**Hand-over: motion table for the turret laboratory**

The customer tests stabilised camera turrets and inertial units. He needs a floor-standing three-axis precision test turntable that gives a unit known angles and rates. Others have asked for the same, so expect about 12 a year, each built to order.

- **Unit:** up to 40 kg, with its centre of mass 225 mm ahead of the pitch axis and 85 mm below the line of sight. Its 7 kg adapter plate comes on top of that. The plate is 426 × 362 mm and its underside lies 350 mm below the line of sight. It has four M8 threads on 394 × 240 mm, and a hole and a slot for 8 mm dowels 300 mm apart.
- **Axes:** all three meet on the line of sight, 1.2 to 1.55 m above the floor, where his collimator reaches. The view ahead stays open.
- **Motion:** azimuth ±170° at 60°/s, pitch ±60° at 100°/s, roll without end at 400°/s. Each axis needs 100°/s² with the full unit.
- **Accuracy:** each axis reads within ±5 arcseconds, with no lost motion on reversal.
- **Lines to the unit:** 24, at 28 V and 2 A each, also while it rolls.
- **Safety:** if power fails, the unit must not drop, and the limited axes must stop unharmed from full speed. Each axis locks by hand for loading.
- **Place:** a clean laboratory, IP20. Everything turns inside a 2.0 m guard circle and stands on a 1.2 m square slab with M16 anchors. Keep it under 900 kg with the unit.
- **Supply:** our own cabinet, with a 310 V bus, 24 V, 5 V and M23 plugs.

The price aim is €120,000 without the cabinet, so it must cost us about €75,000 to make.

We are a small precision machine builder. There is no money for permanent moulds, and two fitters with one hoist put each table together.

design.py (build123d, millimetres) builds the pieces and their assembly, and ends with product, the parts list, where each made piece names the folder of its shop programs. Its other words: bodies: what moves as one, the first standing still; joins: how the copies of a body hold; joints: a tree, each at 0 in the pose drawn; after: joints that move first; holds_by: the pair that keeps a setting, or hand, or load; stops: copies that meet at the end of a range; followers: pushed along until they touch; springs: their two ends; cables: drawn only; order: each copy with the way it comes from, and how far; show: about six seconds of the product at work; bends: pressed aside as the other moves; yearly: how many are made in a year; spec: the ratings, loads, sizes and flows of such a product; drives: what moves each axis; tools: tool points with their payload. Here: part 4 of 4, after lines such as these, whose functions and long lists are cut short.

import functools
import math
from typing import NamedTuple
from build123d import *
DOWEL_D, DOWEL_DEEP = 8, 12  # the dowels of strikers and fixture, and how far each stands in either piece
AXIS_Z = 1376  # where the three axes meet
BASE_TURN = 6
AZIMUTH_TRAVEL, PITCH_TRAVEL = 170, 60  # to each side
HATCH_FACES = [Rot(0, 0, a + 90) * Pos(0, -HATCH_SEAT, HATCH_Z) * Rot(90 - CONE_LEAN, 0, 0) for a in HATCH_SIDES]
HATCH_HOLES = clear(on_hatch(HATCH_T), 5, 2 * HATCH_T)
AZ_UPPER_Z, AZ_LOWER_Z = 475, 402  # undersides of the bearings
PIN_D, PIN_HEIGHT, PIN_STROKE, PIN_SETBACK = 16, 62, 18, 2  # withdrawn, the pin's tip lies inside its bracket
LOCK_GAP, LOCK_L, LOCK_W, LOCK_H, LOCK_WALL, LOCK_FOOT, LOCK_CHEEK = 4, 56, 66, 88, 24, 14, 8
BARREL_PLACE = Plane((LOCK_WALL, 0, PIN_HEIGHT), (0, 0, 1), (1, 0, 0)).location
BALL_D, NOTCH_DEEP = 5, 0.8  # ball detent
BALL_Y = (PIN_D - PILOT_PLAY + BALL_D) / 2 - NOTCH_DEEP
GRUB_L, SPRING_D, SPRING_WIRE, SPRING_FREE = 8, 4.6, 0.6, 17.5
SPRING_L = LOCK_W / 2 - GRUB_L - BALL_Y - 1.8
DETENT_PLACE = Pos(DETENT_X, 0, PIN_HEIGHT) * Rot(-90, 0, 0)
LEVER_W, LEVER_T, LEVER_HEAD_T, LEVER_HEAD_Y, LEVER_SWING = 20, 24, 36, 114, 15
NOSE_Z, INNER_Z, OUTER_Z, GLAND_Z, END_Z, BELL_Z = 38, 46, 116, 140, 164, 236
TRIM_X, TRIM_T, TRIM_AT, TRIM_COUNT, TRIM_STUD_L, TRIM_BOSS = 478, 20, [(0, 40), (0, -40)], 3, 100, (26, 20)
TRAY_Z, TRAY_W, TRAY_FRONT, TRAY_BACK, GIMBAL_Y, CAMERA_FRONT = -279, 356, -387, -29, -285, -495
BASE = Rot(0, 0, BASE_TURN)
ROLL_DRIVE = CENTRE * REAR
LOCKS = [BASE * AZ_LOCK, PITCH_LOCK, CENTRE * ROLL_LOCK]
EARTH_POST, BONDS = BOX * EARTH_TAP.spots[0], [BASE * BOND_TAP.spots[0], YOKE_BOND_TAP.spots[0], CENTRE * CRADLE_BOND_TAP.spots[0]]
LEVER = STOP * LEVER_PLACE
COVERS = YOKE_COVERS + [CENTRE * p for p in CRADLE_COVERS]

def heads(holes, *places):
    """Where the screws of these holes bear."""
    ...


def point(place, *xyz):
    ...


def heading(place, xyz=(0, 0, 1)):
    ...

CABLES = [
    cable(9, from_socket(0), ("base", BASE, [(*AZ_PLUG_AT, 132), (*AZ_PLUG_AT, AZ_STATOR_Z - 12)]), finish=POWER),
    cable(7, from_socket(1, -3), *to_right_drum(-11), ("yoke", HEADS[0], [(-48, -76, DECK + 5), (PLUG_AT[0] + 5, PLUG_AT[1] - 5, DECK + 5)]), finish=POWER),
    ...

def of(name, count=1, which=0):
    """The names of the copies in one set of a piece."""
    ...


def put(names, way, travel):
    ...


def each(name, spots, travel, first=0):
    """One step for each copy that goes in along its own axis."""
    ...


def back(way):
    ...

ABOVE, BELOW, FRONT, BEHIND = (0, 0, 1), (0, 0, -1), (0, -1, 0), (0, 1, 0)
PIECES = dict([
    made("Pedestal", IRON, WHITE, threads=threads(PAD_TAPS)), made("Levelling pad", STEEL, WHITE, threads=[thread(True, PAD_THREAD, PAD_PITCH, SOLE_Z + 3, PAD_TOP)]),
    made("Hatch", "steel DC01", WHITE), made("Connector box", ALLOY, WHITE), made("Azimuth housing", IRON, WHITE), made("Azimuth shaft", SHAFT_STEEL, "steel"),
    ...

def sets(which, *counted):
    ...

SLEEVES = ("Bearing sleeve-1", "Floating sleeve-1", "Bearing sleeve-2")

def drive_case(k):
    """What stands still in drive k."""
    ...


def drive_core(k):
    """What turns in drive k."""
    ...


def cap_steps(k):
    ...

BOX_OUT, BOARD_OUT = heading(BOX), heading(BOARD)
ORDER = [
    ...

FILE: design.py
    {"group": "striker", "steps": [{"put": ["Pitch striker-1"]}, put(of("Striker dowel", 2), BEHIND, 20)]},
    put(["@striker"], FRONT, 60), put(["Index block-1"], FRONT, 60), put(of("Striker screw", 2) + of("Index screw", 2), FRONT, 40),
    {"group": "faceplate", "steps": [{"put": ["Faceplate-1"]}, put(of("Payload socket", 2), BEHIND, 40), put(of("Socket screw", 8), BEHIND, 30),
                                     put(of("Lead clip", 2), BEHIND, 20), put(of("Clip screw", 2), BEHIND, 20), put(of("Roll eye", 2), BEHIND, 20), put(of("Roll eye screw", 4), BEHIND, 50)]},
    put(["@faceplate"], FRONT, 40), put(of("Faceplate screw", 6), FRONT, 50),
    {"group": "shelf", "steps": [{"put": ["Shelf-1"]}, put(of("Shelf dowel", 2), BEHIND, 20), put(of("Shelf dowel", 2, 1), ABOVE, 20)]},
    {"group": "fixture", "steps": [{"put": ["Upright-1"]}, put(of("Upright dowel", 2), BEHIND, 20), put(["@shelf"], FRONT, 20), put(of("Shelf screw", 3), BEHIND, 50), put(of("Gusset", 2), BELOW, 60),
                                   put(of("Gusset top screw", 4), ABOVE, 40), put(of("Gusset back screw", 2), BEHIND, 50)]},
    # All three pins are in while fixture, payload and weights go on or come off.
    put(["@fixture"], FRONT, 30), put(of("Upright screw", 6), FRONT, 50), put(of("Weight stud", 4), FRONT, 30), put(of("Weight bar", 2), FRONT, 250),
    {"put": ["Tracker base-1", "Tracker fork-1", "Tracker camera-1", "Tracker lens-1", "Tracker gyro-1", *of("Tracker stud", 7)], "path": [[0, 0, DOWEL_DEEP + 3], [0, -420, 0]]},
    put(of("Tray screw", 4), BELOW, 40), put(["Tracker plug-1"], FRONT, 40), put(["Counterweight-1"], FRONT, 180), put(of("Weight washer", 4), FRONT, 110), put(of("Weight nut", 4), FRONT, 110),
    *[put(of("Trim weight", 2, k), BEHIND, 90) for k in range(TRIM_COUNT)], put(of("Trim washer", 4), BEHIND, 40), put(of("Trim nut", 4), BEHIND, 40),
    # The harness, which has no step of its own, is drawn in before caps, covers and hatches close, and the slip ring's leads before the faceplate goes on
    *cap_steps(0), *cap_steps(1), *cap_steps(2), put(["Yoke lid-1"], ABOVE, 20), put(of("Lid screw", 8), ABOVE, 20),
    *[step for k, cover in enumerate(COVERS) for step in (put(of("Service cover", 1, k), heading(cover), 20), put(of("Cover screw", 4, k), heading(cover), 20))],
    {"group": "box", "steps": [{"put": ["Connector box-1"]}, put(of("Panel socket", 4) + of("Signal socket", 6), BOX_OUT, 20), put(["Earth post-1"], heading(EARTH_POST), 25),
                               put(["Earth post washer-1"], back(heading(EARTH_POST)), 15), put(["Earth nut-1"], back(heading(EARTH_POST)), 15)]},
    put(["@box"], BOX_OUT, 20), put(of("Box screw", 4), BOX_OUT, 50), *each("Hatch", [BASE * face for face in HATCH_FACES], 20),
    *each("Hatch screw", heads(HATCH_HOLES, *[BASE * face for face in HATCH_FACES]), 20),
]

LOCK_NAMES, LOCK_BODIES, LOCK_POSES = ("azimuth lock", "pitch lock", "roll lock"), ("base", "yoke", "cradle"), ({"azimuth": BASE_TURN}, {}, {})
FRAME_PARTS = (("Lock bracket", 1), ("Lock screw", 2), ("Lock barrel", 1), ("Barrel screw", 2), ("Detent spring", 1), ("Detent screw", 1), ("Lock switch", 1), ("Switch nut", 1),
               ("Earth screw", 1), ("Earth screw washer", 1))  # what each of the three frames carries
product = {
    "name": "Three-axis precision test turntable",
    "yearly": 12,
    "pieces": PIECES,
    "bodies": {
        "base": ["Pedestal-1"],
        "yoke": [*sets(0, ("Azimuth shaft", 1), ("Azimuth bearing inner", 2), ("Azimuth inner spacer", 1), ("Azimuth locknut", 1), ("Azimuth rotor", 1), ("Azimuth hub", 1),
                       ("Azimuth rotor screw", 8), ("Azimuth hub screw", 8), ("Azimuth encoder ring", 1), ("Azimuth ring screw", 6), ("Neck", 1), ("Neck screw", 8), ("Neck dowel", 1),
                       ("Azimuth eye", 1), ("Azimuth eye screw", 2), ("Yoke dowel", 2), ("Yoke", 1), ("Yoke screw", 12), ("Yoke lid", 1), ("Lid screw", 8), ("Service cover", 4), ("Cover screw", 16),
                       ("Dust ring", 2), ("Dust ring screw", 8), ("Pitch stop", 1), ("Pitch buffer", 2), ("Harness strap", 1), ("Strap screw", 2), ("Harness gland", 1), ("Gland nut", 1),
                       ("Elbow duct", 1), ("Wedge duct", 1), ("Bridge grommet", 1)),
                 *sets(1, ("Limit switch", 2), ("Switch screw", 4), ("Read head", 2), ("Read head screw", 4), *FRAME_PARTS), *drive_case(0), *drive_case(1)],
        "cradle": [*sets(0, ("Cradle", 1), ("Shaft bush", 1), ("Leg screw", 12), ("Leg cover", 2), ("Leg cover screw", 8), ("Pitch striker", 1), ("Striker screw", 2), ("Striker dowel", 3),
                         ("Index block", 1), ("Index screw", 2), ("Trim weight", 2 * TRIM_COUNT), ("Trim stud", 4), ("Trim washer", 4), ("Trim nut", 4), ("Trim plug", 4), ("Keel weight", 1),
                         ("Keel screw", 2), ("Encoder ring", 1), ("Ring screw", 4), ("Limit vane", 1), ("Vane screw", 2), ("Slip ring case", 1), ("Slip grommet", 1), ("Pitch eye", 1),
                         ("Pitch eye screw", 2), ("Rear striker", 1), ("Rear striker screw", 2)),
                   *sets(1, ("Elbow duct", 1)), *sets(2, ("Service cover", 2), ("Cover screw", 8), ("Read head", 2), ("Read head screw", 4), ("Deck bush", 1), *FRAME_PARTS),
                   *drive_core(0), *drive_core(1), *drive_case(2)],
        "table": [*sets(0, ("Faceplate", 1), ("Faceplate screw", 6), ("Payload socket", 2), ("Socket screw", 8), ("Upright", 1), ("Upright screw", 6), ("Shelf", 1), ("Shelf screw", 3),
                        ("Upright dowel", 2), ("Shelf dowel", 4), ("Roll eye", 2), ("Roll eye screw", 4),
                        ("Gusset", 2), ("Gusset top screw", 4), ("Gusset back screw", 2), ("Weight stud", 4), ("Weight bar", 2), ("Counterweight", 1), ("Weight washer", 4), ("Weight nut", 4),
                        ("Slip ring rotor", 1), ("Slip rotor screw", 3), ("Tracker base", 1), ("Tracker fork", 1), ("Tracker camera", 1), ("Tracker lens", 1), ("Tracker gyro", 1),
                        ("Tracker stud", 7), ("Tracker plug", 1), ("Tray screw", 4), ("Lead clip", 2), ("Clip screw", 2)),
                  *sets(1, ("Encoder ring", 1), ("Ring screw", 4)), *drive_core(2)],
        "stop lever": ["Stop lever-1"],
        **{name: sets(k, ("Lock pin", 1), ("Lock knob", 1)) for k, name in enumerate(LOCK_NAMES)},
        **{f"{name} ball": of("Detent ball", 1, k) for k, name in enumerate(LOCK_NAMES)},
    },
    "joins": [
        *[[name, "Harness hanger-1", "press"] for name in of("Standoff", 4)], ["Harness guide-1", "Harness hanger-1", "snap"], ["Bridge grommet-1", "Cable bridge-1", "snap"],
        ["Slip grommet-1", "Cable bridge-2", "snap"], ["Slip ring case-1", "Slip grommet-1", "press"], ["Shaft bush-1", "Drive shaft-2", "press"],
        *[[name, "Pedestal-1", "press"] for name in of("Deck bush", 2)], ["Deck bush-3", "Cradle-1", "press"], ["Pitch stop-1", "Yoke-1", "press"], ["Lever pin-1", "Stop block-1", "press"],
        ["Neck dowel-1", "Azimuth shaft-1", "press"], *[[name, "Neck-1", "press"] for name in of("Yoke dowel", 2)],
        *[[f"Flange dowel-{k}", f"Drive shaft-{k}", "press"] for k in (1, 2, 3)], *[[name, f"Drive housing-{k + 1}", "press"] for k, name in enumerate(SLEEVES)],
        *[[name, f"{piece}-1", "press"] for use, count, piece in (("Striker", 2, "Pitch striker"), ("Upright", 2, "Upright"), ("Shelf", 4, "Shelf")) for name in of(f"{use} dowel", count)],
        ["Striker dowel-3", "Cradle-1", "press"],
    ],

    "joints": [
        {"name": "azimuth", "type": "hinge", "on": "base", "moves": "yoke", "at": [0, 0, AZ_UPPER_Z], "axis": [0, 0, 1], "range": [BASE_TURN - AZIMUTH_TRAVEL, BASE_TURN + AZIMUTH_TRAVEL]},
        {"name": "pitch", "type": "hinge", "on": "yoke", "moves": "cradle", "at": [0, 0, AXIS_Z], "axis": [1, 0, 0], "range": [-PITCH_TRAVEL, PITCH_TRAVEL]},
        {"name": "roll", "type": "hinge", "on": "cradle", "moves": "table", "at": point(ROLL_DRIVE, 0, 0, OUTER_Z), "axis": [0, 1, 0]},
        {"name": "stop lever", "type": "hinge", "on": "base", "moves": "stop lever", "at": point(LEVER, 0, 0, LEVER_T / 2), "axis": heading(LEVER), "range": [-LEVER_SWING, LEVER_SWING],
         "holds_by": ["Azimuth buffer-1", "Stop lever-1"]},
        *[{"name": name, "type": "slide", "on": LOCK_BODIES[k], "moves": name, "at": point(LOCKS[k] * BARREL_PLACE, 0, 0, 0), "axis": heading(LOCKS[k], (-1, 0, 0)),
           "range": [0, PIN_STROKE], "after": LOCK_POSES[k], "holds_by": [f"Detent ball-{k + 1}", f"Lock pin-{k + 1}"]} for k, name in enumerate(LOCK_NAMES)],
        *[{"name": f"{name} ball", "type": "slide", "on": LOCK_BODIES[k], "moves": f"{name} ball", "at": point(LOCKS[k] * DETENT_PLACE, 0, 0, BALL_Y),
           "axis": heading(LOCKS[k] * DETENT_PLACE), "range": [0, NOTCH_DEEP + 0.2]} for k, name in enumerate(LOCK_NAMES)],
    ],
    "stops": [{"joint": name, "at": at_mm, "between": [f"Lock pin-{k + 1}", f"{piece}-{k + 1}"]}
              for k, name in enumerate(LOCK_NAMES) for at_mm, piece in ((0, "Lock barrel"), (PIN_STROKE, "Lock bracket"))]
             + [{"joint": "stop lever", "at": s * LEVER_SWING, "between": ["Stop lever-1", "Stop block-1"]} for s in (1, -1)],
    "bends": [[name, "Stop lever-1"] for name in of("Azimuth buffer", 2)],
    "followers": [{"joint": f"{name} ball", "between": [f"Detent ball-{k + 1}", f"Lock pin-{k + 1}"], "toward": -1} for k, name in enumerate(LOCK_NAMES)],
    "springs": [{"copy": f"Detent spring-{k + 1}", "from": [LOCK_BODIES[k], point(LOCKS[k] * DETENT_PLACE, 0, 0, LOCK_W / 2 - GRUB_L)],
                 "to": [f"{name} ball", point(LOCKS[k] * DETENT_PLACE, 0, 0, LOCK_W / 2 - GRUB_L - SPRING_L)]} for k, name in enumerate(LOCK_NAMES)],
    "drives": [
        {"joint": "azimuth", "by": ["Azimuth stator-1", "Azimuth rotor-1"], "rated": 180, "peak": 450, "speed": 60, "brake": False},
        {"joint": "pitch", "by": ["Stator-1", "Rotor-1"], "rated": 80, "peak": 220, "speed": 100, "brake": True},  # the sum of two like motors, one in each drum; only the right one is named
        {"joint": "roll", "by": ["Stator-3", "Rotor-3"], "rated": 40, "peak": 110, "speed": 400, "brake": False},
    ],
    "tools": [{"on": "Shelf-1", "at": [0, GIMBAL_Y + 60, AXIS_Z - 85], "payload_kg": 40}],
    "cables": CABLES,
    "order": ORDER,
    "show": [{"move": {"azimuth": 70, "pitch": -35}, "seconds": 1.5}, {"move": {"roll": 360, "pitch": 30}, "seconds": 2},
             {"move": {"azimuth": -110, "pitch": -55, "roll": 540}, "seconds": 2}, {"move": {"azimuth": 0, "pitch": 0, "roll": 720}, "seconds": 1.5}],
    "spec": {"grams": 660000, "volts": 310, "ip": 20},
}
